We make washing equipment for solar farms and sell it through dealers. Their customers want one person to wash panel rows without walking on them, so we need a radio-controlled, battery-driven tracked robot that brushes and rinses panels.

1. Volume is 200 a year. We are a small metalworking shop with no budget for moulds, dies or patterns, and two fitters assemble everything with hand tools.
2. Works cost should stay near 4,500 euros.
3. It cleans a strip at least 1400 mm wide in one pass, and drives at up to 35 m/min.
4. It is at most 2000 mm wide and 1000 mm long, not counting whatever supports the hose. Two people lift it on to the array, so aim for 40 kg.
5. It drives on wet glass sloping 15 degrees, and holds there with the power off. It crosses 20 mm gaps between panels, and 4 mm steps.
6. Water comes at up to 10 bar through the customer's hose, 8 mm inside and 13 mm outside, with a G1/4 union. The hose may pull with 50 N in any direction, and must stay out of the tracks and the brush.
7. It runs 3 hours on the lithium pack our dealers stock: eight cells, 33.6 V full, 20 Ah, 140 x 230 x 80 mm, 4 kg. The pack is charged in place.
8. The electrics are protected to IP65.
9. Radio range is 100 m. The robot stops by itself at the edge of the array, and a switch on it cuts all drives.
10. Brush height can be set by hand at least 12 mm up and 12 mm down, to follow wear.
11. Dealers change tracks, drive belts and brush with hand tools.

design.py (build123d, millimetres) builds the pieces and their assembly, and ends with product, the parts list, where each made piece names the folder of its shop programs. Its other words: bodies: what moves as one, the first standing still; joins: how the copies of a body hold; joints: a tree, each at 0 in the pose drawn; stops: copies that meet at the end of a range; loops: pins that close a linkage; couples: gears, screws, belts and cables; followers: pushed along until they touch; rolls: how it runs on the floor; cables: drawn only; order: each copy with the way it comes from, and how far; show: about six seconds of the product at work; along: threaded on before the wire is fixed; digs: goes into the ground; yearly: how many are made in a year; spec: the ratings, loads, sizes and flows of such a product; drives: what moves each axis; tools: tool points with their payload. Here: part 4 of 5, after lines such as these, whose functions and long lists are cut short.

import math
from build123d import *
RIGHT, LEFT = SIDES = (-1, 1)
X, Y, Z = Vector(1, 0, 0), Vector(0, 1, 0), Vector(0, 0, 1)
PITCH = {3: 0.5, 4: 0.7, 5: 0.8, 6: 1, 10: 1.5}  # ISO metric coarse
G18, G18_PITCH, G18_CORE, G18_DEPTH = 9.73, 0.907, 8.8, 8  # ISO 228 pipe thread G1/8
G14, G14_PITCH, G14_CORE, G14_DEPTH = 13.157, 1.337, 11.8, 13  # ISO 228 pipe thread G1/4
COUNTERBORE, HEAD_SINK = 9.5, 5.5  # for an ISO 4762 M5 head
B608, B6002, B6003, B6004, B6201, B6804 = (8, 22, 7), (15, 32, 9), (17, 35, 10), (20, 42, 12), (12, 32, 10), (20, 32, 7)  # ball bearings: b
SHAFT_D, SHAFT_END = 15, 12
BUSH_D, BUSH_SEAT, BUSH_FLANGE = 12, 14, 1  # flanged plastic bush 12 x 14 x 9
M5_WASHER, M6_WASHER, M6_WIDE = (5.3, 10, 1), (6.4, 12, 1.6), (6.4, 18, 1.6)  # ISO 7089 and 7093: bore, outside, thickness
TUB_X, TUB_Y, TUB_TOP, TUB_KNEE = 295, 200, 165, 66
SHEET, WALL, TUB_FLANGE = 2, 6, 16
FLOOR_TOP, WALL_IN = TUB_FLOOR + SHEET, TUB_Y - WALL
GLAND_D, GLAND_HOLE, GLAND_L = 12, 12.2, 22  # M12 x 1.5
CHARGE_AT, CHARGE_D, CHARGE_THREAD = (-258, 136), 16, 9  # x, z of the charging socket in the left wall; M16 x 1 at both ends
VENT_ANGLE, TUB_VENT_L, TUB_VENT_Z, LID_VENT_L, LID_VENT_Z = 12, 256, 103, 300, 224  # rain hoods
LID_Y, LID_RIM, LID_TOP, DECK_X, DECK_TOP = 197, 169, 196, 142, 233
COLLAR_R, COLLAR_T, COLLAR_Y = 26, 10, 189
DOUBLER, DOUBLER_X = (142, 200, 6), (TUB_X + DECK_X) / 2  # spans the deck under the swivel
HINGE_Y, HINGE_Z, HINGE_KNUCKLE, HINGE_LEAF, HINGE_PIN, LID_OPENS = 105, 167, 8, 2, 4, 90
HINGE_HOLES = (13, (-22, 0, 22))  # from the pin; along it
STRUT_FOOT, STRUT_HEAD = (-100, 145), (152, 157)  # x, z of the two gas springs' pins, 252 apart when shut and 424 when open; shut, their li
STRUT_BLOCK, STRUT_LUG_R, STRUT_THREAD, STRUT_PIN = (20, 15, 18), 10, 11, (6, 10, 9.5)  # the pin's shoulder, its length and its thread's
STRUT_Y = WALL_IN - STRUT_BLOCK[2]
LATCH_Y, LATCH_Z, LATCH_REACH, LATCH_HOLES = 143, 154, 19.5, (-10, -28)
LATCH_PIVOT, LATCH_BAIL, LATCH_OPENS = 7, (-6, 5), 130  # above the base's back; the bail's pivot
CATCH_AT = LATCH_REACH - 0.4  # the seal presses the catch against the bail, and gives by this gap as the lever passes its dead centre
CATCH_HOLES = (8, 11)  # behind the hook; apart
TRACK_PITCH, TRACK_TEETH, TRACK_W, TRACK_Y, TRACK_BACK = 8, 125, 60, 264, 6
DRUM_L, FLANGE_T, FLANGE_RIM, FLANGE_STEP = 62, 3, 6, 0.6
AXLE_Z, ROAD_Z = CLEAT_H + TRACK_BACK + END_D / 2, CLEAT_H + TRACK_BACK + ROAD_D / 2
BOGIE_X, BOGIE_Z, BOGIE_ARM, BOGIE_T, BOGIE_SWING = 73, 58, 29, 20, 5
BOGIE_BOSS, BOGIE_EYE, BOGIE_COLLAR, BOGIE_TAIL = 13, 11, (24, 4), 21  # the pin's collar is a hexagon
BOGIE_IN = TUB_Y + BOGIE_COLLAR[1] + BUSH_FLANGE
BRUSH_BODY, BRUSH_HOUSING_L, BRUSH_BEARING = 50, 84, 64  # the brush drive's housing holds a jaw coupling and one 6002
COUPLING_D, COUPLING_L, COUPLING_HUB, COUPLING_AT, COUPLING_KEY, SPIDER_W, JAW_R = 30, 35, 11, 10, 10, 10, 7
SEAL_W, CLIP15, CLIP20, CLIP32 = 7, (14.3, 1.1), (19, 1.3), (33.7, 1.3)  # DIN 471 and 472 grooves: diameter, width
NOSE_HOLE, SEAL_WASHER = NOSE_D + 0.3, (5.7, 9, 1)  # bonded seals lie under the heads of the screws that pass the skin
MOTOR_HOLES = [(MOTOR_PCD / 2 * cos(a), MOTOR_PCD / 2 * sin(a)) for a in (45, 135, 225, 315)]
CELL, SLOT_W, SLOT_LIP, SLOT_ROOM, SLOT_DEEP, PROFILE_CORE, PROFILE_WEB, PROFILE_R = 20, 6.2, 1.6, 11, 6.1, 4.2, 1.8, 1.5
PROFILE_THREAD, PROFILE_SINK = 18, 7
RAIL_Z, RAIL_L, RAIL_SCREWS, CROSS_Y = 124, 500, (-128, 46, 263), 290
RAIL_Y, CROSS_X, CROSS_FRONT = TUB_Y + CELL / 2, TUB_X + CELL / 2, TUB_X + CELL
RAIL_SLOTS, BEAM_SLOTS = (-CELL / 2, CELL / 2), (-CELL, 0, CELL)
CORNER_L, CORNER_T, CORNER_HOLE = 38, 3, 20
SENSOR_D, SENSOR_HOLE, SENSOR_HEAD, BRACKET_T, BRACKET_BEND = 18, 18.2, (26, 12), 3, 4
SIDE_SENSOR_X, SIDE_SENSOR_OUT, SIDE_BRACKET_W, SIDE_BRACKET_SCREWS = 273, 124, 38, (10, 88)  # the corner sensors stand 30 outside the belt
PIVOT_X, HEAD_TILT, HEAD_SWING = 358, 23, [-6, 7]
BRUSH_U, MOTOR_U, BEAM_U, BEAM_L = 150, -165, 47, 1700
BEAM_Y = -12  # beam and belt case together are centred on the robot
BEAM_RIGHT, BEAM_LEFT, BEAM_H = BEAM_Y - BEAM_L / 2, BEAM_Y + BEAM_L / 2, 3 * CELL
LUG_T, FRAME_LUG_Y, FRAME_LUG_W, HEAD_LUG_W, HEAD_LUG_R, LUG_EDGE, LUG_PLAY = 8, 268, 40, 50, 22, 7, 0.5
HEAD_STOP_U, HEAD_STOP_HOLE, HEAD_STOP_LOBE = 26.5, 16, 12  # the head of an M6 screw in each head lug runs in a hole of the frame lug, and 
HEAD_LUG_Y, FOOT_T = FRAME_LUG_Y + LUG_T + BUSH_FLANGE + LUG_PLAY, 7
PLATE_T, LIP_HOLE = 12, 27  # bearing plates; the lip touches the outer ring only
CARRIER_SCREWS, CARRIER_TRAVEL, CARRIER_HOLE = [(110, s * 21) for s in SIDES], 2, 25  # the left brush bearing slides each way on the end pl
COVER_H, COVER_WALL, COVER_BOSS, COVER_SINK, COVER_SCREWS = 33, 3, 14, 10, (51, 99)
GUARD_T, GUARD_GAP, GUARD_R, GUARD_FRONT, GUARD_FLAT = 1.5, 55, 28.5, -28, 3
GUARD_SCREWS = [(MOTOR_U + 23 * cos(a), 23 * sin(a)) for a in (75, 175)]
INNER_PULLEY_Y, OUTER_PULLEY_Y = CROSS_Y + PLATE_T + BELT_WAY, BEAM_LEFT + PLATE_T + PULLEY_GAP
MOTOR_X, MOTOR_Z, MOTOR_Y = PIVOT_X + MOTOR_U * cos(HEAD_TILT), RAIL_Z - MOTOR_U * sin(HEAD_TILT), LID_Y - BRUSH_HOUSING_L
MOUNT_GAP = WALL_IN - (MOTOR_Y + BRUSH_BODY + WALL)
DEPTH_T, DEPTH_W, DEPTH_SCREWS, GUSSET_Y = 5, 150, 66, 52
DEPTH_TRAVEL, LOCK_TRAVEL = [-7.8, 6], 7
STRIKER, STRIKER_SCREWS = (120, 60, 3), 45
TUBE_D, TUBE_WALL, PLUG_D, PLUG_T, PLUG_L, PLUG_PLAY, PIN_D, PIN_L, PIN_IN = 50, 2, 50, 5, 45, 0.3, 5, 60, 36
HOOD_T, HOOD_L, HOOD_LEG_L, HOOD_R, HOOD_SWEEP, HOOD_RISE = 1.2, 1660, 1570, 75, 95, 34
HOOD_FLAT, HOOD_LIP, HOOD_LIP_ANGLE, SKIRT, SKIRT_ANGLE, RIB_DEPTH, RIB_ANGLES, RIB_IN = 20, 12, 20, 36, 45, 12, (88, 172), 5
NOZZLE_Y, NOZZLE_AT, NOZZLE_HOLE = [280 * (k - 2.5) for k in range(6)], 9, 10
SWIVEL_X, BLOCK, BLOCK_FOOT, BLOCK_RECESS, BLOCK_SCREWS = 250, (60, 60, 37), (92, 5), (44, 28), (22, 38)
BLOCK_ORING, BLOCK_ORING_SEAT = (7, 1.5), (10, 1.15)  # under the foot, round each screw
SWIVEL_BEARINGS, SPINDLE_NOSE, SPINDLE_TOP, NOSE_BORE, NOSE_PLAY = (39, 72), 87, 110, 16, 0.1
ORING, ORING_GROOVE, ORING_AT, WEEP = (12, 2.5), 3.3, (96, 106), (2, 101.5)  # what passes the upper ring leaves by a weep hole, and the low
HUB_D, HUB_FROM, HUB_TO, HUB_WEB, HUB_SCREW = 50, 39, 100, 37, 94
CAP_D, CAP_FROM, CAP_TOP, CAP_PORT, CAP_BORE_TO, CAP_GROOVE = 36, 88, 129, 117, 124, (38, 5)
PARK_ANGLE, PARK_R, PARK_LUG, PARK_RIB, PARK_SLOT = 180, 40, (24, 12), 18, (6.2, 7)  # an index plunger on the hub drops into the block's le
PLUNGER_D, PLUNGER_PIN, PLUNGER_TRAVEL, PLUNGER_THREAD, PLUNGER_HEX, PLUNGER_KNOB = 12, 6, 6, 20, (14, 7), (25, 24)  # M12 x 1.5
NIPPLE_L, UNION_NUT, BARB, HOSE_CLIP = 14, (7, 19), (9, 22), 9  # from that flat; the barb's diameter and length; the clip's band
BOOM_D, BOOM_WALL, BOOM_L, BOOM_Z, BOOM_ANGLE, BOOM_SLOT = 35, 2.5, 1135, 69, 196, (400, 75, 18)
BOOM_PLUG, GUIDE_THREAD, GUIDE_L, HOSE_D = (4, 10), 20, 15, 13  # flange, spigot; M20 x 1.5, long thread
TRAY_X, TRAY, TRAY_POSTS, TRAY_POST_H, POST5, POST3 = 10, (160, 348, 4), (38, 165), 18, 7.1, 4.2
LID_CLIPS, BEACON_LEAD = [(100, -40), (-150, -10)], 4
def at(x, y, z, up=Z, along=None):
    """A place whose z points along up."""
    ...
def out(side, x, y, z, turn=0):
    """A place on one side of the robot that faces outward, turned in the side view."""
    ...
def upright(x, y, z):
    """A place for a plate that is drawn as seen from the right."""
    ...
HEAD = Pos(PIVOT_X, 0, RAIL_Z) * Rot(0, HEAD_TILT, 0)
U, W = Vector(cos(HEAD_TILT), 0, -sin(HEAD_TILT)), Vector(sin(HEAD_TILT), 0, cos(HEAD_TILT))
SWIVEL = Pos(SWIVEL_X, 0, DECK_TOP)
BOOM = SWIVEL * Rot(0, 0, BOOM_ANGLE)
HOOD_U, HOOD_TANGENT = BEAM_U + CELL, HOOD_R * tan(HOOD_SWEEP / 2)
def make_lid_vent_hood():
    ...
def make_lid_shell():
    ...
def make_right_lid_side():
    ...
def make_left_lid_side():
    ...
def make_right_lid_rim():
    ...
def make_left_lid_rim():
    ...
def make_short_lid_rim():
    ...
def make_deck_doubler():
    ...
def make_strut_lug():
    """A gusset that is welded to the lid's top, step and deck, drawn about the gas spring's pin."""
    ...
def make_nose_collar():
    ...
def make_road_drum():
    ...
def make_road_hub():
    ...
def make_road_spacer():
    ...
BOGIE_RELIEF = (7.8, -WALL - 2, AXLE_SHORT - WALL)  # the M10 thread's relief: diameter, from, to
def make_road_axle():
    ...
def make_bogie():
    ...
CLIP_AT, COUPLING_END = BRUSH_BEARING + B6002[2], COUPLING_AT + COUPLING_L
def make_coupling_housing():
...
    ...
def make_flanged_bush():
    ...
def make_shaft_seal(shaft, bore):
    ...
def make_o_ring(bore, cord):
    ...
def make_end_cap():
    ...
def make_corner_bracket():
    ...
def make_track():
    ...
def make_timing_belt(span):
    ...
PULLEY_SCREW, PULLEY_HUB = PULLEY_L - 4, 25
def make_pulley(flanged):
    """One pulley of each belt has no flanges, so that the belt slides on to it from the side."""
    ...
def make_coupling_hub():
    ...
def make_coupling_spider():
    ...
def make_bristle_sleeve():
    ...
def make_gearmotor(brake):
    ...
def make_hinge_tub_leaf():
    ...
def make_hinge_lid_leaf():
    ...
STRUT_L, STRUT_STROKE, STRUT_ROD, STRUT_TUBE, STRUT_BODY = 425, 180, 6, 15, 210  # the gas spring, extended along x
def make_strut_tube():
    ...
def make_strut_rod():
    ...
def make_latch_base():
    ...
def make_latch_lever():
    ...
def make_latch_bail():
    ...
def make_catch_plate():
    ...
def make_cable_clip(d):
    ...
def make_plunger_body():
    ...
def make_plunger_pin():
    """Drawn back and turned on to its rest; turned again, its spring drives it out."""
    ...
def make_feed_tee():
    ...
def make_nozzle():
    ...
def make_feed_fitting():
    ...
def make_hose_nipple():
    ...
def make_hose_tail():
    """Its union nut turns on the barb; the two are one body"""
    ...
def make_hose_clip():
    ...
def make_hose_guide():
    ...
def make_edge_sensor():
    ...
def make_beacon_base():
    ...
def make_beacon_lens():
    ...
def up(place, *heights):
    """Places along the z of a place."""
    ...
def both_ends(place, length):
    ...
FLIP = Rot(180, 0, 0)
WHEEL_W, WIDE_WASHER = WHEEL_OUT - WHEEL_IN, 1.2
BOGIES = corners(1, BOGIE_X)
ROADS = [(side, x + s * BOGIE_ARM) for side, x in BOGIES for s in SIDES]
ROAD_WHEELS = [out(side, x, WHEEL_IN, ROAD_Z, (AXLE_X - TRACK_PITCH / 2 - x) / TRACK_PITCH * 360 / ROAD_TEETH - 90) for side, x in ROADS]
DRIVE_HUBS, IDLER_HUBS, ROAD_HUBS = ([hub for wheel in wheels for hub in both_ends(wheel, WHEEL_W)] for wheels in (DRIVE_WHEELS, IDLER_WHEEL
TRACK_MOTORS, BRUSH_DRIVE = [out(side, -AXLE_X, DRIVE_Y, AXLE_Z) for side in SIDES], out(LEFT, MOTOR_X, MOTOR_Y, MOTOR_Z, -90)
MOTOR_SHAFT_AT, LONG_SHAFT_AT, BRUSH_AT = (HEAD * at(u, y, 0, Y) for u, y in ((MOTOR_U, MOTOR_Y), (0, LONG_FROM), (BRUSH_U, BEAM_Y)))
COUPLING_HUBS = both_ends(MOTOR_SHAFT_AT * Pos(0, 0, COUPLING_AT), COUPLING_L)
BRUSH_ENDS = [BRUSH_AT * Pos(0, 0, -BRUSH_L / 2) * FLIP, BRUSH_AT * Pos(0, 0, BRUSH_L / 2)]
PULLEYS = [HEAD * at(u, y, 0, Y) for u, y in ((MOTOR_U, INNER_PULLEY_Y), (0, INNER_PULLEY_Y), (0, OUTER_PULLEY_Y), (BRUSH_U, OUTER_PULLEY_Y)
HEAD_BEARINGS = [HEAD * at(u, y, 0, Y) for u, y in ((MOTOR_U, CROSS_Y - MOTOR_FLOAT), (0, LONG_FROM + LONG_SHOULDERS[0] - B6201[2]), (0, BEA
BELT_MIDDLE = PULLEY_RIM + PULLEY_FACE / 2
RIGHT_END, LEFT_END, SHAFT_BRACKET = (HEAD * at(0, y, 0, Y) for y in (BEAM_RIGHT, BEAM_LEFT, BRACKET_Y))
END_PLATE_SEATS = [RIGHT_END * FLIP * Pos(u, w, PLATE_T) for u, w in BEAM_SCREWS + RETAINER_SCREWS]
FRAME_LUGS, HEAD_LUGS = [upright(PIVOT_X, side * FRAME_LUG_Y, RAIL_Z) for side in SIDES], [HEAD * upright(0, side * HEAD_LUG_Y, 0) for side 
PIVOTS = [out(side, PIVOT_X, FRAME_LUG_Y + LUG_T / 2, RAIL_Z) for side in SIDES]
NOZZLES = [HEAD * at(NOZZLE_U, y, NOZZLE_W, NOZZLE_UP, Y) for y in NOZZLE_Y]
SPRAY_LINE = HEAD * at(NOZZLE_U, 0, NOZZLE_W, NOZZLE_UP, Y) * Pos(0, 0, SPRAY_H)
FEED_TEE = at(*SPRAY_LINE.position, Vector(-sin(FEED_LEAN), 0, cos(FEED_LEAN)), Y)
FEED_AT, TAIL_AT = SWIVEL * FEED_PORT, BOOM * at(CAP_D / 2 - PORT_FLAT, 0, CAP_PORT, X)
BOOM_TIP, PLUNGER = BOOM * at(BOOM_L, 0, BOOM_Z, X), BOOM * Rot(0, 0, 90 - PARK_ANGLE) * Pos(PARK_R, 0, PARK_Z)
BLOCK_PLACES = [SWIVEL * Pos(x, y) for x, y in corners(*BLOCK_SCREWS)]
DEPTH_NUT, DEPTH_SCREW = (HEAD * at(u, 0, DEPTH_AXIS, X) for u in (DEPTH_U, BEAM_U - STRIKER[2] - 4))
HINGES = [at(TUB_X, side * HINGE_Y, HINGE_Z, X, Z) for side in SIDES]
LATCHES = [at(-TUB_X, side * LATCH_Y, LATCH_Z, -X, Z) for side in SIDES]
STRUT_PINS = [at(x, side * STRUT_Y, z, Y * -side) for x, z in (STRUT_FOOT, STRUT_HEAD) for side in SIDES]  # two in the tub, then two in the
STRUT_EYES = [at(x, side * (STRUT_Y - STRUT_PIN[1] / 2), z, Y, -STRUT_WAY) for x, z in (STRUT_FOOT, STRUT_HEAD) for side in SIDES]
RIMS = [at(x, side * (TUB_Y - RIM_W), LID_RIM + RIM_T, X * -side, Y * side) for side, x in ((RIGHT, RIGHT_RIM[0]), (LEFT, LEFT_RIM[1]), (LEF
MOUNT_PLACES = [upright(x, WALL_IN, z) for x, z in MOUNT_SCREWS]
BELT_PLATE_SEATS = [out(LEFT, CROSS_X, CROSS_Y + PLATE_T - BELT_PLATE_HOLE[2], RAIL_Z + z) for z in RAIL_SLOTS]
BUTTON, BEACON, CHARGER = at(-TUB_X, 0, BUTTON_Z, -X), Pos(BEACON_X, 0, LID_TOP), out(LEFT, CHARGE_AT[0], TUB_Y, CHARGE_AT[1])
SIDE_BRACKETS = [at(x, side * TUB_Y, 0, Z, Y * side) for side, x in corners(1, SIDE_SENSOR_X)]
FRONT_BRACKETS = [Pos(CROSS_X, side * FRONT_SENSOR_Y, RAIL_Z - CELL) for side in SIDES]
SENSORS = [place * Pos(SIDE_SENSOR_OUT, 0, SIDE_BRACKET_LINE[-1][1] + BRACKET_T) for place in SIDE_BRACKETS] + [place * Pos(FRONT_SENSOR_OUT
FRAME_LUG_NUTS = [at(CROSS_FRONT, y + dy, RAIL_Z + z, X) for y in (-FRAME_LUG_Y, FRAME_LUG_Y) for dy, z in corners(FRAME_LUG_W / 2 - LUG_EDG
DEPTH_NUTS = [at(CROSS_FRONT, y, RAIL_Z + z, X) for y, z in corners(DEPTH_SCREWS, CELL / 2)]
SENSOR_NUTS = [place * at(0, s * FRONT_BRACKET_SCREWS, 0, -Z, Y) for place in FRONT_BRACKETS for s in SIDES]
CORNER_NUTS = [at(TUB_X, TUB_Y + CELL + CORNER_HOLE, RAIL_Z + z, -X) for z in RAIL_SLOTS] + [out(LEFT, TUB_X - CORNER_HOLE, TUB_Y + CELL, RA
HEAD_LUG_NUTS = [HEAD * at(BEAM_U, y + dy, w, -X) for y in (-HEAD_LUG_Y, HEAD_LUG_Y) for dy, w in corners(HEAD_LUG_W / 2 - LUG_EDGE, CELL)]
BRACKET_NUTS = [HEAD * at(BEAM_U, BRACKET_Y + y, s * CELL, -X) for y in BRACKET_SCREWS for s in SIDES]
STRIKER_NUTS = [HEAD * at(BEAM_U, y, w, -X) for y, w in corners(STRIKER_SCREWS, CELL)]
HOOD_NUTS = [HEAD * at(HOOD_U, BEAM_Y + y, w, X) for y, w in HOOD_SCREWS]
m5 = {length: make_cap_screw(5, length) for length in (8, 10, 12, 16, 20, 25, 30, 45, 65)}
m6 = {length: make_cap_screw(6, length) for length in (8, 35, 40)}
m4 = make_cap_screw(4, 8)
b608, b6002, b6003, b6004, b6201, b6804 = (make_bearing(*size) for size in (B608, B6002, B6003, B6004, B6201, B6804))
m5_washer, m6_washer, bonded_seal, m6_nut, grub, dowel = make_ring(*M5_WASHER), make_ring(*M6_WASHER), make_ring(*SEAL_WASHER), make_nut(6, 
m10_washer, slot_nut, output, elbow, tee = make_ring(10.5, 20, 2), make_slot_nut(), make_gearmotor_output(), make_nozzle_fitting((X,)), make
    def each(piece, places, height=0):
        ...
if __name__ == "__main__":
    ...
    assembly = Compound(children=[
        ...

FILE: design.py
        *each(make_bogie(), [upright(x, side * (BOGIE_IN + BOGIE_T / 2) + BOGIE_T / 2, BOGIE_Z) for side, x in BOGIES]),  # Bogie
        *each(make_flanged_bush(), [place * FLIP for side, x in BOGIES for place in both_ends(out(side, x, BOGIE_IN, BOGIE_Z), BOGIE_T)] + PIVOTS),  # Bush
        *each(make_road_axle(), [out(side, x, BOGIE_IN + BOGIE_T, ROAD_Z) for side, x in ROADS]),  # Road axle
        *each(make_road_hub(), ROAD_HUBS),  # Road hub
        *each(make_road_drum(), ROAD_WHEELS, FLANGE_T),  # Road drum
        *each(b608[0], ROAD_HUBS, FLANGE_T),  # Road bearing inner
        *each(b608[1], ROAD_HUBS, FLANGE_T),  # Road bearing outer
        *each(make_road_spacer(), ROAD_WHEELS, FLANGE_T + B608[2]),  # Road spacer
        *each(m5_washer, ROAD_WHEELS, WHEEL_W - FLANGE_T),  # Road washer
        *each(m5[12], ROAD_WHEELS, WHEEL_W - FLANGE_T + M5_WASHER[2]),  # Road screw
        *each(make_track(), [upright(0, side * TRACK_Y, AXLE_Z) for side in SIDES]),  # Track

        *each(make_side_rail(), [at(RAIL_X, side * RAIL_Y, RAIL_Z, X, Y * side) for side in SIDES]),  # Side rail
        *each(m5[20], [out(side, x, TUB_Y + CELL, RAIL_Z + z) for side in SIDES for x in RAIL_SCREWS for z in RAIL_SLOTS], -PROFILE_SINK),  # Rail screw
        at(CROSS_X, 0, RAIL_Z, Y) * make_cross_rail(),  # Cross rail-1
        *each(m5[25], [at(CROSS_FRONT, y, RAIL_Z + z, X) for y in CROSS_HOLES for z in RAIL_SLOTS], -PROFILE_SINK),  # Cross rail screw
        *each(make_end_cap(), [at(TUB_X - RAIL_L, side * RAIL_Y, RAIL_Z, -X) for side in SIDES] + [upright(CROSS_X, -CROSS_Y, RAIL_Z)]),  # End cap
        at(TUB_X, TUB_Y + CELL, RAIL_Z, Z, Y) * make_corner_bracket(),  # Corner bracket-1

        *each(slot_nut, FRAME_LUG_NUTS + DEPTH_NUTS + SENSOR_NUTS + CORNER_NUTS),  # Frame nut
        *each(m5[8], CORNER_NUTS, CORNER_T),  # Corner screw
        *each(make_side_sensor_bracket(), SIDE_BRACKETS),  # Side sensor bracket
        *each(m4, [place * at(BRACKET_T, s * SIDE_BRACKET_SCREWS[0], SIDE_BRACKET_SCREWS[1], X) for place in SIDE_BRACKETS for s in SIDES]),  # Side bracket screw
        *each(make_front_sensor_bracket(), FRONT_BRACKETS),  # Front sensor bracket
        *each(m5[8], SENSOR_NUTS, BRACKET_T),  # Front bracket screw
        *each(make_edge_sensor(), SENSORS),  # Edge sensor
        *each(make_nut(SENSOR_D, 24, 4), [place * FLIP for place in SENSORS], BRACKET_T),  # Sensor nut
        *each(make_frame_lug(), FRAME_LUGS),  # Frame lug
        *each(dowel, [lug * FRAME_DOWEL for lug in FRAME_LUGS] + [lug * LUG_DOWEL for lug in HEAD_LUGS] + [SHAFT_BRACKET * BRACKET_DOWEL], -DOWEL_DEEP),  # Dowel
        *each(m5[12], FRAME_LUG_NUTS, FOOT_T),  # Frame lug screw
        Location() * make_depth_bracket(),  # Depth bracket-1
        *each(make_gusset(), [upright(0, side * GUSSET_Y + DEPTH_T / 2, 0) for side in SIDES]),  # Gusset
        *each(m5[10], DEPTH_NUTS, DEPTH_T),  # Depth bracket screw
        DEPTH_NUT * make_clinch_nut(),  # Depth nut-1
        DEPTH_SCREW * make_hexagon_bolt(40),  # Depth screw-1
        DEPTH_NUT * FLIP * Pos(0, 0, DEPTH_T) * m6_nut,  # Lock nut-1

        BRUSH_DRIVE * make_gearmotor(False),  # Brush gearmotor-1
        MOTOR_SHAFT_AT * output,  # Brush gearmotor output-1
        MOTOR_SHAFT_AT * make_motor_shaft(),  # Motor shaft-1
        *each(make_coupling_hub(), COUPLING_HUBS),  # Coupling hub
        COUPLING_HUBS[0] * Pos(0, 0, COUPLING_L / 2) * make_coupling_spider(),  # Coupling spider-1
        *each(grub, [hub * upright(0, -SHAFT_END / 2, COUPLING_HUB / 2) for hub in COUPLING_HUBS], 6),  # Coupling screw
        MOTOR_SHAFT_AT * Pos(0, 0, MOTOR_KEYS[0][0]) * make_key(COUPLING_KEY),  # Coupling key-1
        BRUSH_DRIVE * make_coupling_housing(),  # Coupling housing-1
        BRUSH_DRIVE * Pos(0, 0, BRUSH_BEARING) * b6002[0],  # Motor bearing inner-1
        BRUSH_DRIVE * Pos(0, 0, BRUSH_BEARING) * b6002[1],  # Motor bearing outer-1
        BRUSH_DRIVE * Pos(0, 0, CLIP_AT) * make_circlip(CLIP15[0], 1, 3),  # Shaft circlip-1
        BRUSH_DRIVE * Pos(0, 0, CLIP_AT) * make_bore_circlip(),  # Bore circlip-1
        BRUSH_DRIVE * Pos(0, 0, BRUSH_HOUSING_L - SEAL_W) * make_shaft_seal(SHAFT_D, B6002[1]),  # Motor shaft seal-1
        *each(m5[65], [BRUSH_DRIVE * Pos(x, y) for x, y in MOTOR_HOLES], BRUSH_BODY + WALL),  # Brush motor screw
        upright(MOTOR_X, WALL_IN - MOUNT_GAP, MOTOR_Z) * make_motor_plate(),  # Motor plate-1
        *each(make_ring(6.2, 12, MOUNT_GAP), MOUNT_PLACES),  # Motor spacer
        *each(m6_washer, MOUNT_PLACES, MOUNT_GAP + WALL),  # Motor plate washer
        *each(m6[40], MOUNT_PLACES, MOUNT_GAP + WALL + M6_WASHER[2]),  # Motor plate screw
        upright(0, COLLAR_Y + COLLAR_T, 0) * make_nose_collar(),  # Nose collar-1
        HEAD * upright(0, CROSS_Y, 0) * make_belt_plate(),  # Belt plate-1
        *each(m5_washer, BELT_PLATE_SEATS),  # Belt plate washer
        *each(m5[20], BELT_PLATE_SEATS, M5_WASHER[2]),  # Belt plate screw
        *each(b6201[0], HEAD_BEARINGS),  # Brush bearing inner
        *each(b6201[1], HEAD_BEARINGS),  # Brush bearing outer
        *each(make_pulley(True), PULLEYS[1:3]),  # Pulley
        *each(make_pulley(False), PULLEYS[::3]),  # Plain pulley
        *each(grub, [pulley * upright(0, -SHAFT_END / 2, PULLEY_SCREW) for pulley in PULLEYS], 6),  # Pulley screw
        HEAD * upright(MOTOR_U / 2, INNER_PULLEY_Y + BELT_MIDDLE, 0) * make_timing_belt(-MOTOR_U),  # Motor belt-1
        HEAD * upright(BRUSH_U / 2, OUTER_PULLEY_Y + BELT_MIDDLE, 0) * make_timing_belt(BRUSH_U),  # Brush belt-1
        HEAD * upright(0, CROSS_Y + PLATE_T + GUARD_GAP + GUARD_T, 0) * make_guard_face(),  # Guard face-1
        HEAD * Pos(0, CROSS_Y + PLATE_T) * make_guard_band(),  # Guard band-1
        *each(make_standoff(), [HEAD * at(u, CROSS_Y + PLATE_T, w, Y) for u, w in GUARD_SCREWS]),  # Guard post
        *each(make_button_screw(4, 8), [HEAD * at(u, CROSS_Y + PLATE_T, w, Y) for u, w in GUARD_SCREWS], GUARD_GAP + GUARD_T),  # Guard screw

        HEAD * at(BEAM_U + CELL / 2, BEAM_Y, 0, Y) * make_beam(),  # Beam-1
        *each(slot_nut, HEAD_LUG_NUTS + BRACKET_NUTS + STRIKER_NUTS + HOOD_NUTS),  # Beam nut
        *each(make_head_lug(), HEAD_LUGS),  # Head lug
        *each(m6[8], [HEAD * at(HEAD_STOP_U, side * (HEAD_LUG_Y - LUG_T / 2), 0, Y * -side) for side in SIDES]),  # Stop screw
        *each(m5[12], HEAD_LUG_NUTS + BRACKET_NUTS, FOOT_T),  # Head lug screw
        *each(make_shoulder_screw(10, BUSH_D, 10, 16), [pivot * Pos(0, 0, BUSH_FLANGE + LUG_PLAY) * FLIP for pivot in PIVOTS]),  # Pivot screw
        *each(m10_washer, PIVOTS, BUSH_FLANGE + LUG_PLAY + LUG_T),  # Pivot washer
        *each(make_nut(10, 16, 5), PIVOTS, BUSH_FLANGE + LUG_PLAY + LUG_T + 2),  # Pivot nut
        HEAD * at(BEAM_U, 0, 0, -X) * make_striker(),  # Striker-1
        *each(m5[8], STRIKER_NUTS, STRIKER[2]),  # Striker screw
        SHAFT_BRACKET * make_shaft_bracket(),  # Shaft bracket-1
        LONG_SHAFT_AT * make_long_shaft(),  # Long shaft-1
        HEAD * upright(0, BEAM_LEFT, 0) * make_left_end_plate(),  # Left end plate-1
        *each(m5[20], [HEAD * at(u, BEAM_LEFT + PLATE_T, w, Y) for u, w in BEAM_SCREWS[::2]], -HEAD_SINK),  # Left plate screw
        LEFT_END * make_bearing_carrier(),  # Bearing carrier-1
        *each(m5[16], [LEFT_END * Pos(u, w) for u, w in CARRIER_SCREWS], PLATE_T - HEAD_SINK),  # Carrier screw
        HEAD * upright(0, BEAM_LEFT + PLATE_T, 0) * make_belt_cover(),  # Belt cover-1
        *each(m5[30], [HEAD * at(u, BEAM_LEFT + PLATE_T, 0, Y) for u in COVER_SCREWS], COVER_H - COVER_SINK),  # Cover screw
        RIGHT_END * make_right_end_plate(),  # Right end plate-1
        RIGHT_END * make_bearing_retainer(),  # Bearing retainer-1
        *each(m5_washer, END_PLATE_SEATS),  # Right plate washer
        *each(m5[25], END_PLATE_SEATS[:3], M5_WASHER[2]),  # Right plate screw
        *each(m5[20], END_PLATE_SEATS[3:], M5_WASHER[2]),  # Retainer screw
        BRUSH_AT * make_brush_tube(),  # Brush tube-1
        BRUSH_AT * make_bristle_sleeve(),  # Bristle sleeve-1
        *each(make_brush_plug(), BRUSH_ENDS, PLUG_T),  # Brush plug
        BRUSH_ENDS[0] * Pos(0, 0, PLUG_T) * make_right_stub(),  # Right stub-1
        BRUSH_ENDS[1] * Pos(0, 0, PLUG_T) * make_left_stub(),  # Left stub-1
        *each(make_spring_pin(PIN_L), [end * at(-PIN_L / 2, 0, -PIN_IN, X) for end in BRUSH_ENDS]),  # Brush pin
        HEAD_BEARINGS[4] * FLIP * make_ring(5.3, 15, 1),  # Brush washer-1
        HEAD_BEARINGS[4] * FLIP * Pos(0, 0, 1) * m5[12],  # Brush screw-1
        HEAD * Pos(0, BEAM_Y) * make_hood(),  # Hood-1
        *each(make_hood_rib(), [HEAD * upright(HOOD_U + HOOD_R, BEAM_Y + side * (HOOD_L / 2 - RIB_IN), HOOD_RISE) for side in SIDES]),  # Hood rib
        *each(make_button_screw(5, 6), HOOD_NUTS, HOOD_T),  # Hood screw
        *each(elbow, [NOZZLES[0], NOZZLES[-1] * Rot(0, 0, 180)]),  # Nozzle elbow
        *each(tee, NOZZLES[1:-1]),  # Nozzle tee
        *each(make_nozzle(), [place * FLIP for place in NOZZLES], HOOD_T),  # Nozzle
        FEED_TEE * make_feed_tee(),  # Feed tee-1
        *each(make_long_spray_tube(), [SPRAY_LINE * at((NOZZLE_Y[k] + NOZZLE_Y[k + 1]) / 2, 0, 0, X) for k in (0, 1, 3, 4)]),  # Long spray tube
        *each(make_short_spray_tube(), [SPRAY_LINE * at(y / 2, 0, 0, X) for y in NOZZLE_Y[2:4]]),  # Short spray tube

        Location() * make_lid_shell(),  # Lid shell-1
        upright(0, SHEET - LID_Y, 0) * make_right_lid_side(),  # Right lid side-1
        upright(0, LID_Y, 0) * make_left_lid_side(),  # Left lid side-1
        Pos(DOUBLER_X, 0, DECK_TOP - SHEET - DOUBLER[2]) * make_deck_doubler(),  # Deck doubler-1
        RIMS[0] * make_right_lid_rim(),  # Right lid rim-1
        RIMS[1] * make_left_lid_rim(),  # Left lid rim-1
        RIMS[2] * make_short_lid_rim(),  # Short lid rim-1
        *each(make_strut_lug(), [upright(STRUT_HEAD[0], side * (STRUT_Y + WALL / 2) + WALL / 2, STRUT_HEAD[1]) for side in SIDES]),  # Strut lug
        *each(make_strut_rod(), [eye * Pos(-STRUT_L, 0) for eye in STRUT_EYES[:2]]),  # Strut rod
        *each(make_strut_tube(), STRUT_EYES[2:]),  # Strut tube
        *each(m6_washer, [place for pin in STRUT_PINS for place in both_ends(pin, STRUT_PIN[1])]),  # Strut washer
        *each(make_shoulder_screw(5, *STRUT_PIN), STRUT_PINS),  # Strut pin
        *each(make_nut(5, 8, 2.7), [pin * FLIP for pin in STRUT_PINS[2:]], WALL),  # Strut nut
        *each(make_cable_clip(BEACON_LEAD), [at(x, y, LID_TOP - SHEET, -Z) for x, y in LID_CLIPS]),  # Lid clip
        at(DECK_X - VENT_ANGLE, 0, LID_VENT_Z, Y) * make_lid_vent_hood(),  # Lid vent hood-1
        *each(make_hinge_tub_leaf(), HINGES),  # Hinge tub leaf
        *each(make_hinge_lid_leaf(), HINGES),  # Hinge lid leaf
        *each(make_blind_rivet(HINGE_LEAF + SHEET), [hinge * Pos(s * HINGE_HOLES[0], y) for s in SIDES for hinge in HINGES for y in HINGE_HOLES[1]], HINGE_LEAF),  # Hinge rivet
        *each(make_latch_base(), LATCHES),  # Latch base
        *each(make_latch_lever(), LATCHES),  # Latch lever
        *each(make_latch_bail(), LATCHES),  # Latch bail
        *each(make_catch_plate(), [latch * Pos(CATCH_AT, 0) for latch in LATCHES]),  # Catch plate
        *each(make_blind_rivet(1 + SHEET), [latch * Pos(x, 0) for latch in LATCHES for x in LATCH_HOLES] + [latch * Pos(CATCH_AT + CATCH_HOLES[0], s * CATCH_HOLES[1] / 2) for latch in LATCHES for s in SIDES], 1),  # Latch rivet
        BEACON * make_beacon_base(),  # Beacon base-1
        BEACON * make_beacon_lens(),  # Beacon lens-1
        SWIVEL * make_swivel_block(),  # Swivel block-1
        *each(make_o_ring(*BLOCK_ORING), BLOCK_PLACES, BLOCK_ORING_SEAT[1] / 2),  # Block seal
        *each(bonded_seal, BLOCK_PLACES, BLOCK_FOOT[1]),  # Block washer
        *each(m5[16], BLOCK_PLACES, BLOCK_FOOT[1] + SEAL_WASHER[2]),  # Block screw
        SWIVEL * make_spindle(),  # Spindle-1
        FEED_AT * make_feed_fitting(),  # Feed fitting-1
        *each(b6004[0], up(SWIVEL, *SWIVEL_BEARINGS)),  # Boom bearing inner
        *each(b6004[1], up(SWIVEL, *SWIVEL_BEARINGS)),  # Boom bearing outer
        SWIVEL * Pos(0, 0, SWIVEL_CLIP) * make_circlip(CLIP20[0], 1.2, 2.4),  # Spindle circlip-1
        *each(make_o_ring(*ORING), up(SWIVEL, *ORING_AT)),  # O-ring
        BOOM * make_boom_hub(),  # Boom hub-1
        BOOM * Pos(0, 0, BOOM_Z) * make_boom_tube(),  # Boom tube-1
        PLUNGER * make_park_lug(),  # Park lug-1
        PLUNGER * make_plunger_body(),  # Plunger body-1
        PLUNGER * make_plunger_pin(),  # Plunger pin-1
        BOOM * make_swivel_head(),  # Swivel head-1
        *each(grub, [BOOM * out(side, 0, CAP_GROOVE[0] / 2, HUB_SCREW) for side in SIDES], 6),  # Head set screw
        TAIL_AT * make_hose_nipple(),  # Hose nipple-1
        TAIL_AT * make_hose_tail(),  # Hose tail-1
        TAIL_AT * Pos(0, 0, UNION_NUT[1] + BARB[1] / 2) * make_hose_clip(),  # Hose clip-1
        BOOM_TIP * make_boom_plug(),  # Boom plug-1
        BOOM_TIP * Pos(0, 0, BOOM_PLUG[0]) * make_hose_guide(),  # Hose guide-1
    ])


# The product


def copies(name, *numbers):
    return [f"{name}-{k}" for k in numbers]


def batch(name, size, k=0):
    """The k-th run of so many copies."""
    return copies(name, *range(k * size + 1, (k + 1) * size + 1))


def ones(*names):
    return [f"{name}-1" for name in names]


def xyz(point):
    return [round(value, 3) for value in point]


def spot(place, x=0, y=0, z=0):
    return xyz((place * Pos(x, y, z)).position)


def heading(place):
    return place.z_axis.direction


def made(material, finish, *names, **more):
    return {name: {"folder": name.lower().replace(" ", "_"), "material": material, "finish": finish, **more} for name in names}


def standard(size, *names, **more):
    return {name: {"bought": size, "finish": STEEL, **more} for name in names}


def unit(sold_as, material, finish, grams, *threads, **more):
    return {"bought": sold_as, "material": material, "finish": finish, "grams": grams, **({"threads": list(threads)} if threads else {}), **more}


def thread(male, d, pitch, start, end, x=0, y=0):
    return {"male": male, "d": d, "pitch": pitch, "from": xyz((x, y, start)), "to": xyz((x, y, end))}


def set_screw_thread(hub, z):
    return {"male": False, "d": 4, "pitch": PITCH[4], "from": [0, -hub / 2, z], "to": [0, -SHAFT_END / 2, z]}


SHEET_AL, BAR_AL, PROFILE_AL, STAINLESS, BRASS = "aluminium 5052-H32", "aluminium 6061-T6", "aluminium 6063-T6", "stainless steel 303", "brass C360"
RED, BLACK, BRIGHT, STEEL = "#c8121e paint", "black paint", "aluminium", "stainless steel"
TRACK_MOTOR = "brushless planetary gear motor 60 mm, 24 to 36 V, 120 W, 3200 rpm, 18:1, 5.7 N m, Hall sensors, spring brake 24 V 6 W"
BRUSH_MOTOR = "brushless planetary gear motor 60 mm, 24 to 36 V, 120 W, 3000 rpm, 6:1, 2.1 N m, Hall sensors"
MOTOR_THREADS = [thread(False, 5, PITCH[5], 0, -12, x, y) for x, y in MOTOR_HOLES]
BUTTON_UNIT, LATCH_UNIT = "panel push button 22 mm, latching, flush, 5 A", "toggle latch 60 x 20, wire bail, zinc steel, 500 N"
STRUT_UNIT = "gas spring with eyes 6/15, stroke 180, length 425, 50 N"
COUPLING_UNIT, PLUNGER_UNIT = "jaw coupling 30 x 35, bores 12 with keyways, spider 92 Shore A, 7.5 N m", "index plunger M12 x 1.5, pin 6, stroke 6, with rest position, stainless steel"
HINGE_UNIT, BEACON_UNIT = "stop hinge 60 x 40 x 2, stainless steel, stops at 90 degrees", "LED signal beacon 70 mm, red, 12 to 36 V, 2 W, IP65, M12 stud"
NOZZLE_THREAD = thread(True, G18, G18_PITCH, 0, -7)

PIECES = {
    **made(SHEET_AL, RED, "Tub shell", "Right wall", "Left wall", "Battery tray", "Lid shell", "Right lid side", "Left lid side", "Deck doubler", "Strut lug", "Depth bracket", "Gusset", "Hood", "Hood rib",
           "Guard face", "Guard band", "Bearing retainer", "Side sensor bracket", "Front sensor bracket"),
    **made(SHEET_AL, BRIGHT, "Battery strap", "Board tray", "Motor plate"),
    **made(PROFILE_AL, RED, "Tub vent hood", "Lid vent hood", "Right lid rim", "Left lid rim", "Short lid rim", "Cross rail", "Beam"),
    **made(PROFILE_AL, BRIGHT, "Side rail", "Brush tube"),
    **made(PROFILE_AL, "black anodised", "End drum", "Road drum"),
    **made(BAR_AL, RED, "Tension lug", "Heel bar", "Strut block", "Boom tube", "Frame lug", "Head lug", "Shaft bracket", "Belt plate", "Left end plate", "Bearing carrier", "Right end plate", "Belt cover"),
    **made(BAR_AL, BRIGHT, "Drive hub", "Plain hub", "Idler hub", "Road hub", "Idler spacer", "Road spacer", "Bearing housing", "Coupling housing", "Brush plug", "Boom hub", "Park lug", "Boom plug"),
    **made(BAR_AL, "black anodised", "Bogie", "Idler slide", "Swivel block"),
    **made(STAINLESS, STEEL, "Road axle", "Idler axle", "Bogie pin", "Drive shaft", "Seal sleeve", "Motor shaft", "Long shaft", "Right stub", "Left stub"),
    **made("stainless steel 304", STEEL, "Striker"),
    **made(BRASS, "brass", "Spindle", "Swivel head"),
    **made("TPU", "black plastic", "Long spray tube", "Short spray tube"),
    **made("foam", "#c8c8c8 foam", "Nose collar"),
    **made("FR4", "green plastic", "Control board"),
    **standard("ISO4762 M3x8", "Board screw"),
    **standard("ISO4762 M4x8", "Unit screw", "Side bracket screw"),
    **standard("ISO4762 M5x8", "Corner screw", "Front bracket screw", "Striker screw"),
    **standard("ISO4762 M5x10", "Tray screw", "Depth bracket screw"),
    **standard("ISO4762 M5x12", "End screw", "Road screw", "Frame lug screw", "Head lug screw", "Brush screw"),
    **standard("ISO4762 M5x16", "Block screw", "Carrier screw"),
    **standard("ISO4762 M5x20", "Rail screw", "Belt plate screw", "Left plate screw", "Retainer screw"),
    **standard("ISO4762 M5x25", "Cross rail screw", "Right plate screw"),
    **standard("ISO4762 M5x30", "Cover screw"),
    **standard("ISO4762 M5x45", "Housing screw"),
    **standard("ISO4762 M5x65", "Brush motor screw"),
    **standard("ISO4762 M6x8", "Stop screw"),
    **standard("ISO4762 M6x35", "Tension screw"),
    **standard("ISO4762 M6x40", "Motor plate screw"),
    **standard("ISO7380 M4x8", "Guard screw", finish="blackened steel"),
    **standard("ISO7380 M5x6", "Hood screw"),
    **standard("ISO4026 M4x6", "Pulley screw", "Coupling screw", "Head set screw"),
    **standard("ISO2338 4x10", "Dowel"),
    **standard("ISO4017 M6x40", "Depth screw"),
    **standard("ISO4017 M6x30", "Slide screw"),
    **standard("ISO4035 M5", "Strut nut"),
    **standard("ISO4035 M6", "Lock nut", "Tension nut"),
    **standard("ISO4035 M10", "Pivot nut"),
    **standard("ISO7040 M10", "Pin nut"),
    **standard("ISO7089 M5", "Road washer", "Strap washer", "Belt plate washer", "Right plate washer"),
    **standard("ISO7089 M6", "Motor plate washer"),
    **standard("NYLON M6", "Strut washer", finish="white plastic"),
    **standard("ISO7089 M10", "Pin washer", "Pivot washer"),
    **standard("STUD M5x12", "Strap stud"),
    **standard("STANDOFF M3x11", "Board post"),
    **standard("CLINCH M6", "Depth nut"),
    **standard("GLAND M12", "Gland", finish="black plastic"),
    **standard("ORING 12x2.5", "O-ring", material="rubber EPDM", finish="black rubber"),
    **standard("ORING 7x1.5", "Block seal", material="rubber EPDM", finish="black rubber"),
    **standard("ORING 11x1.5", "Pin seal", material="rubber EPDM", finish="black rubber"),
    **standard("ORING 36x2", "Nose seal", material="rubber EPDM", finish="black rubber"),
    **standard("BEARING 608", "Road bearing inner", "Road bearing outer"),
    **standard("BEARING 6002", "Motor bearing inner", "Motor bearing outer", "Idler bearing inner", "Idler bearing outer"),
    **standard("BEARING 6201", "Brush bearing inner", "Brush bearing outer"),
    **standard("BEARING 6003", "Wheel bearing inner", "Wheel bearing outer"),
    **standard("BEARING 6004", "Boom bearing inner", "Boom bearing outer"),
    **standard("BEARING 6804", "Socket bearing inner", "Socket bearing outer"),
    **{name: unit("slide-in T-slot nut with spring ball, for profile 20, slot 6, M5, steel", "mild steel", "zinc steel", 2.2, thread(False, 5, PITCH[5], -0.3, -4.7)) for name in ("Frame nut", "Beam nut")},
    **{name: unit("closed-end blind rivet 3.2 x 8, dome, stainless steel, grip 2.5 to 4.5", STEEL, STEEL, 0.6, set=True) for name in ("Hinge rivet", "Latch rivet")},
    **{name: unit("bonded seal M5, 5.7 x 9 x 1, stainless steel and nitrile", STEEL, STEEL, 0.3) for name in ("Housing washer", "Block washer")},
    "Clip rivet": unit("closed-end blind rivet 3.2 x 12.5, dome, stainless steel, grip 6.5 to 8", STEEL, STEEL, 0.8, set=True),
    "Slide washer": unit("large or penny washer ISO7093 M6, 18 x 1.6, stainless steel", STEEL, STEEL, 2.8),
    "Slide spacer": unit("spacer sleeve M6, 10 x 20, stainless steel", STEEL, STEEL, 7.6),
    "End washer": unit("large or penny washer M5, 20 x 1.2, stainless steel", STEEL, STEEL, 2.8),
    "Brush washer": unit("large or penny washer ISO7093 M5, 15 x 1, stainless steel", STEEL, STEEL, 1.2),
    "Pivot screw": unit("shoulder screw 12 x 10, M10, ISO 7379, stainless steel", STEEL, STEEL, 32, thread(True, 10, PITCH[10], -3, -16)),
    "Strut pin": unit("shoulder screw 6 x 10, M5, ISO 7379, 12.9", "alloy steel 12.9", "blackened steel", 5.9, thread(True, 5, PITCH[5], -SHOULDER_HEAD[5][4], -STRUT_PIN[2])),
    "Strut tube": unit(STRUT_UNIT, "mild steel S235", BLACK, 102),
    "Strut rod": unit(STRUT_UNIT, "steel C35", "chrome", 54),
    "Bogie stop": unit("grooved pin 6 x 20, round head, stainless steel, ISO 8746", STEEL, STEEL, 5.9),
    "Strap nut": unit("knurled nut M5, high type, 20 x 11.5, stainless steel", STEEL, STEEL, 12, thread(False, 5, PITCH[5], 0, 11.5)),
    "Brush pin": unit("slotted spring pin ISO 8752 5 x 60, heavy duty, stainless steel", "stainless spring steel 301", STEEL, 5.6),
    "Tray post": unit("self-clinching standoff M5 x 18, blind, stainless steel", STEEL, STEEL, 4, thread(False, 5, PITCH[5], TRAY_POST_H, TRAY_POST_H - 10)),
    "Key": unit("round-ended key 4 x 4 x 16, stainless steel", STEEL, STEEL, 2),
    "Coupling key": unit("round-ended key 4 x 4 x 10, stainless steel", STEEL, STEEL, 1.2),
    "Coupling hub": unit(COUPLING_UNIT, "aluminium", BRIGHT, 22, set_screw_thread(COUPLING_D, COUPLING_HUB / 2)),
    "Coupling spider": unit(COUPLING_UNIT, "TPU", "red plastic", 4),
    "Bore circlip": unit("bore circlip DIN 472 32 x 1.2, groove 33.7 x 1.3", "spring steel", "blackened steel", 2.2, flexible=True),
    "Shaft circlip": unit("shaft circlip DIN 471 15 x 1, groove 14.3 x 1.1", "spring steel", "blackened steel", 0.7, flexible=True),
    "Spindle circlip": unit("shaft circlip DIN 471 20 x 1.2, groove 19 x 1.3", "spring steel", "blackened steel", 0.8, flexible=True),
    "Shaft seal": unit("rotary shaft seal 22 x 35 x 7, type AS, nbr", "rubber NBR", "black rubber", 7),
    "Motor shaft seal": unit("rotary shaft seal 15 x 32 x 7, type AS, nbr", "rubber NBR", "black rubber", 7),
    "Bush": unit("flanged plain bush 12 x 14 x 9, flange 20, plastic", "acetal (POM)", "grey plastic", 0.7),
    "Motor spacer": unit("aluminium spacer M6, 12 x 25", "aluminium", BRIGHT, 5.6),
    "Guard post": unit("hexagon standoff M4 x 55, male and female, 6 across flats", "aluminium", "black anodised", 4.5, thread(True, 4, PITCH[4], 0, -8), thread(False, 4, PITCH[4], GUARD_GAP, GUARD_GAP - 10)),
    "End cap": unit("end cap for profile 20 x 40, slot 6", "PA6", "black plastic", 3),

    "Corner bracket": unit("corner bracket 38 x 38 x 40 for profile 20, slot 6, die-cast aluminium", "aluminium", BRIGHT, 33),
    "Track": unit("timing belt HTD 8M, 60 wide, endless, 1000 long, 125 teeth, steel cords, cleated cover 63 Shore A", "rubber", "#b81422 rubber", 780, flexible=True),
    "Motor belt": unit("timing belt round-tooth 5 mm, 15 wide, endless, 430 long, 86 teeth", "rubber", "black rubber", 22, flexible=True),
    "Brush belt": unit("timing belt round-tooth 5 mm, 15 wide, endless, 400 long, 80 teeth", "rubber", "black rubber", 20, flexible=True),
    "Pulley": unit("timing pulley round-tooth 5 mm, 20 teeth, 15 wide, bore 12 with keyway", "aluminium", BRIGHT, 38, set_screw_thread(PULLEY_HUB, PULLEY_SCREW)),
    "Plain pulley": unit("timing pulley round-tooth 5 mm, 20 teeth, 15 wide, no flanges, bore 12 with keyway", "aluminium", BRIGHT, 35, set_screw_thread(PULLEY_HUB, PULLEY_SCREW)),
    "Bristle sleeve": unit("roller brush sleeve 130 x 1620, bore 50, PP core with a pin hole and a slot, soft nylon bristles 0.2", "nylon bristles", "black felt", 2300, flexible=True),
    "Track gearmotor": unit(TRACK_MOTOR, "steel", BLACK, 1810, *MOTOR_THREADS),
    "Track gearmotor output": unit(TRACK_MOTOR, "steel", "steel", 38),
    "Brush gearmotor": unit(BRUSH_MOTOR, "steel", BLACK, 1410, *MOTOR_THREADS),
    "Brush gearmotor output": unit(BRUSH_MOTOR, "steel", "steel", 38),
    "Hinge tub leaf": unit(HINGE_UNIT, STEEL, STEEL, 31),
    "Hinge lid leaf": unit(HINGE_UNIT, STEEL, STEEL, 25),
    "Latch base": unit(LATCH_UNIT, "zinc steel", "zinc steel", 4.6),
    "Latch lever": unit(LATCH_UNIT, "zinc steel", "zinc steel", 6.6),
    "Latch bail": unit(LATCH_UNIT, "zinc steel", "zinc steel", 3.1),
    "Catch plate": unit("toggle catch plate 60, zinc steel", "zinc steel", "zinc steel", 2.4),
    "Lid seal": unit("self-adhesive EPDM sponge strip 6 x 6, 1940 long", "foam", "black foam", 11),
    "Battery pad": unit("self-adhesive EPDM sponge strip 20 x 6, 140 long", "foam", "black foam", 3),
    "Loom clip": unit("self-adhesive cable clip for a bundle of 10, nylon", "PA6", "white plastic", 1.5),
    "P-clip": unit("P-clip for a bundle of 10, nylon, hole 3.3", "PA6", "black plastic", 1),
    "Plunger body": unit(PLUNGER_UNIT, STEEL, STEEL, 18, thread(True, PLUNGER_D, 1.5, 0, -PLUNGER_THREAD)),
    "Plunger pin": unit(PLUNGER_UNIT, STEEL, "black plastic", 18),
    "Lid clip": unit("self-adhesive cable clip for a cable of 4, nylon", "PA6", "white plastic", 1),
    "Vent membrane": unit("self-adhesive vent membrane on polyester, 232 x 14, IP67", "PET", "dark grey plastic", 1),
    "Nozzle elbow": unit("push-in elbow, tube 8, G1/8, 10 bar", "PBT", "black plastic", 14, NOZZLE_THREAD),
    "Nozzle tee": unit("push-in branch tee, tube 8, G1/8, 10 bar", "PBT", "black plastic", 19, NOZZLE_THREAD),
    "Feed tee": unit("push-in tee, tube 8, 10 bar", "PBT", "black plastic", 12),
    "Feed fitting": unit("push-in fitting, straight, tube 8, G1/8, 10 bar", "brass", "black plastic", 15, thread(True, G18, G18_PITCH, 0, -6)),
    "Nozzle": unit("deflector fan nozzle, G1/8 female, orifice 1.5, 130 degrees", "brass", "brass", 10, thread(False, G18, G18_PITCH, 0, 7.5)),
    "Hose nipple": unit("double nipple G1/4, one end with a cone seat", "brass", "brass", 24, thread(True, G14, G14_PITCH, 0, -8), thread(True, G14, G14_PITCH, 5, NIPPLE_L)),
    "Hose tail": unit("hose tail with union nut G1/4 and ball seal, for hose 8 x 13", "brass", "brass", 22, thread(False, G14, G14_PITCH, UNION_NUT[0], NIPPLE_L)),
    "Hose clip": unit("worm-drive hose clip 10 to 16, band 9, stainless steel", STEEL, STEEL, 8),
    "Hose guide": unit("hose gland M20 with bend guard, for hose 13", "PA6", "#1f9d3a plastic", 14, thread(True, GUIDE_THREAD, 1.5, 0, -GUIDE_L)),
    "Battery": unit("lithium-ion battery 8S, 29.6 V (33.6 V full), 20 Ah, with protection board and thermistor, XT60 socket", "ABS", "blue plastic", 4000),
    "Battery plug": unit("XT60 plug, 60 A", "PA6", "yellow plastic", 7),
    "Motor driver": unit("brushless motor driver 12 to 36 V, 15 A, Hall inputs, reversing, speed and fault outputs", "aluminium", BLACK, 180),
    "Main fuse": unit("bolt-down fuse 30 A, 58 V, in its covered holder", "PA6", "black plastic", 45),
    "Branch fuses": unit("covered holder for 2 blade fuses on one feed, 3 A and 10 A, 58 V", "PA6", "black plastic", 25),
    "Contactor": unit("DC contactor 50 A, coil 24 to 36 V, 2 W", "PA6", "black plastic", 130),
    "Distribution block": unit("covered fuse block with minus bar, 60 A, 3 blade fuses 15 A, 58 V", "PA6", "grey plastic", 80),
    "Receiver": unit("radio receiver 2.4 GHz, 5 V, serial output, fail-safe 0.5 s", "ABS", "black plastic", 25),
    "Aerial": unit("puck aerial 2.4 GHz, M12 stud, IP67", "ABS", "black plastic", 25, thread(True, GLAND_D, 1.5, 0, -10)),
    "Edge sensor": unit("ultrasonic proximity sensor M18, 10 to 36 V, 20 to 150 mm, NPN output, IP67", "PBT", "black plastic", 25, thread(True, SENSOR_D, 1, 0, -14)),
    "Sensor nut": unit("panel nut M18 x 1", "brass", "nickel", 8, thread(False, SENSOR_D, 1, 0, 4)),
    "Panel nut": unit("gland lock nut M12 x 1.5", "PA6", "black plastic", 1, thread(False, GLAND_D, 1.5, 0, 4)),
    "Charging socket": unit("round panel socket M16 x 1, 2 poles, 10 A, IP67, with its O-ring", "brass", "nickel", 24, thread(True, CHARGE_D, 1, 0, -CHARGE_THREAD), thread(True, CHARGE_D, 1, 3, 3 + CHARGE_THREAD)),
    "Socket cap": unit("screw cap M16 x 1 with its seal, IP67", "PA6", "black plastic", 3, thread(False, CHARGE_D, 1, 3, 3 + CHARGE_THREAD)),
    "Button body": unit(BUTTON_UNIT, "stainless steel 304", STEEL, 28.8, thread(True, 22, 1, 0, -16)),
    "Button cap": unit(BUTTON_UNIT, "stainless steel 304", STEEL, 4.8),
    "Button nut": unit("panel nut M22 x 1", "brass", "nickel", 5, thread(False, 22, 1, 0, 3)),
    "Beacon base": unit(BEACON_UNIT, "ABS", "white plastic", 45, thread(True, GLAND_D, 1.5, 0, -12)),
    "Beacon lens": unit(BEACON_UNIT, "PC", "#e01820 plastic", 30),
}
PIECES["Bogie pin"]["threads"] = [thread(True, 10, PITCH[10], BOGIE_RELIEF[1], -BOGIE_TAIL)]

TRACKS, CORNER_NAMES = ("right track", "left track"), ("right rear", "right front", "left rear", "left front")
BODIES = {
    "frame": [],
    "head": ones("Beam", "Striker", "Shaft bracket", "Left end plate", "Bearing carrier", "Belt cover", "Right end plate", "Bearing retainer", "Hood", "Feed tee", "Brush belt") + copies("Brush bearing outer", 2, 3, 4, 5) + copies("Dowel", 3, 4, 5)
    + [copy for name, count in {"Beam nut": 22, "Head lug": 2, "Head lug screw": 12, "Pivot screw": 2, "Pivot washer": 2, "Pivot nut": 2, "Striker screw": 4, "Left plate screw": 2, "Cover screw": 2, "Right plate screw": 3, "Retainer screw": 3,
                                "Right plate washer": 6, "Stop screw": 2, "Carrier screw": 2, "Hood rib": 2, "Hood screw": 6, "Nozzle elbow": 2, "Nozzle tee": 4, "Nozzle": 6, "Long spray tube": 4, "Short spray tube": 2}.items() for copy in batch(name, count)],
    "brush motor": ones("Brush gearmotor output", "Coupling spider", "Coupling key", "Motor shaft", "Motor bearing inner", "Shaft circlip", "Brush bearing inner", "Plain pulley", "Pulley screw")
    + batch("Coupling hub", 2) + batch("Coupling screw", 2) + ["Key-3"],
    "long shaft": ["Long shaft-1", "Key-4", "Key-5"] + batch("Pulley", 2) + copies("Brush bearing inner", 2, 3) + copies("Pulley screw", 2, 3),
    "brush": ones("Brush tube", "Bristle sleeve", "Right stub", "Left stub", "Brush washer", "Brush screw") + batch("Brush plug", 2) + batch("Brush pin", 2) + copies("Brush bearing inner", 4, 5) + ["Plain pulley-2", "Pulley screw-4", "Key-6"],
    "depth screw": ["Depth screw-1"],
    "lock nut": ["Lock nut-1"],
    "lid": ones("Lid shell", "Right lid side", "Left lid side", "Right lid rim", "Left lid rim", "Short lid rim", "Deck doubler", "Lid vent hood", "Beacon base", "Beacon lens", "Swivel block", "Spindle", "Feed fitting", "Spindle circlip", "Aerial")
    + ["Vent membrane-2", "Panel nut-3", "Panel nut-4"] + batch("Block seal", 4) + batch("Block washer", 4) + batch("Lid clip", 2)
    + batch("Strut lug", 2) + batch("Strut nut", 2) + batch("Strut pin", 2, 1) + batch("Strut washer", 4, 1)
    + batch("Hinge lid leaf", 2) + batch("Hinge rivet", 6, 1) + batch("Catch plate", 2) + batch("Latch rivet", 4, 1) + batch("Block screw", 4) + batch("Boom bearing inner", 2) + batch("O-ring", 2),
    "boom": ones("Boom hub", "Boom tube", "Park lug", "Plunger body", "Swivel head", "Hose nipple", "Hose tail", "Hose clip", "Boom plug", "Hose guide") + batch("Boom bearing outer", 2) + batch("Head set screw", 2),
    "park pin": ["Plunger pin-1"],
    "button": ["Button cap-1"],
}


def hinge(name, on, point, axis=Y, limits=None, **more):
    return {"name": name, "type": "hinge", "on": on, "moves": name, "at": xyz(point), "axis": xyz(axis), **({"range": limits} if limits else {}), **more}


LOCK_TURNS, PARKED = 360 * LOCK_TRAVEL / PITCH[6], {"boom": PARK_ANGLE - BOOM_ANGLE}
JOINTS = [
    hinge("head", "frame", HEAD.position, Y, HEAD_SWING),  # it rests on the depth screw by its weight, and can ride up to its stop
    hinge("brush motor", "frame", MOTOR_SHAFT_AT.position),
    hinge("long shaft", "head", LONG_SHAFT_AT.position),
    hinge("brush", "head", BRUSH_AT.position),
    {"name": "depth screw", "type": "screw", "on": "frame", "moves": "depth screw", "at": spot(DEPTH_NUT), "axis": xyz(U), "pitch": PITCH[6], "range": [360 * way / PITCH[6] for way in DEPTH_TRAVEL], "after": {"lock nut": LOCK_TURNS},
     "holds_by": ones("Lock nut", "Depth bracket")},
    {"name": "lock nut", "type": "screw", "on": "depth screw", "moves": "lock nut", "at": spot(DEPTH_NUT), "axis": xyz(-U), "pitch": PITCH[6], "range": [0, LOCK_TURNS]},  # as far as it is slackened; it can be run off the screw
    hinge("lid", "frame", spot(HINGES[0], z=HINGE_KNUCKLE / 2), Y, [0, LID_OPENS], after={"right latch": LATCH_OPENS, "left latch": LATCH_OPENS, **PARKED, "park pin": PLUNGER_TRAVEL}, holds_by="load"),  # shut, it stays down; once it is raised, the gas springs take over and hold it open
    hinge("boom", "lid", SWIVEL.position, Z, holds_by="load"),  # the hose swings it; the park pin locks it for transport, and before the lid is opened
    {"name": "park pin", "type": "slide", "on": "boom", "moves": "park pin", "at": spot(PLUNGER), "axis": xyz(-Z), "range": [0, PLUNGER_TRAVEL], "after": PARKED, "holds_by": ones("Plunger pin", "Plunger body")},
    {"name": "button", "type": "slide", "on": "frame", "moves": "button", "at": spot(BUTTON), "axis": xyz(X), "range": [0, 3]},
]
LOOPS = []
COUPLES = [
    {"follows": "long shaft", "drive": "brush motor", "between": ["Pulley-1", "Plain pulley-1"], "belt": "Motor belt-1"},
    {"follows": "brush", "drive": "long shaft", "between": ["Plain pulley-2", "Pulley-2"], "belt": "Brush belt-1"},
]
FOLLOWERS = [{"joint": "head", "between": ["Striker-1", "Depth screw-1"], "toward": 1}]
STOPS = [{"joint": "lid", "at": LID_OPENS, "between": ones("Hinge lid leaf", "Hinge tub leaf")}]  # the gas springs' stroke ends here too, so the hinges' heels bear only the lid's weight
STOPS += [{"joint": "head", "at": end, "between": ones("Stop screw", "Frame lug")} for end in HEAD_SWING]
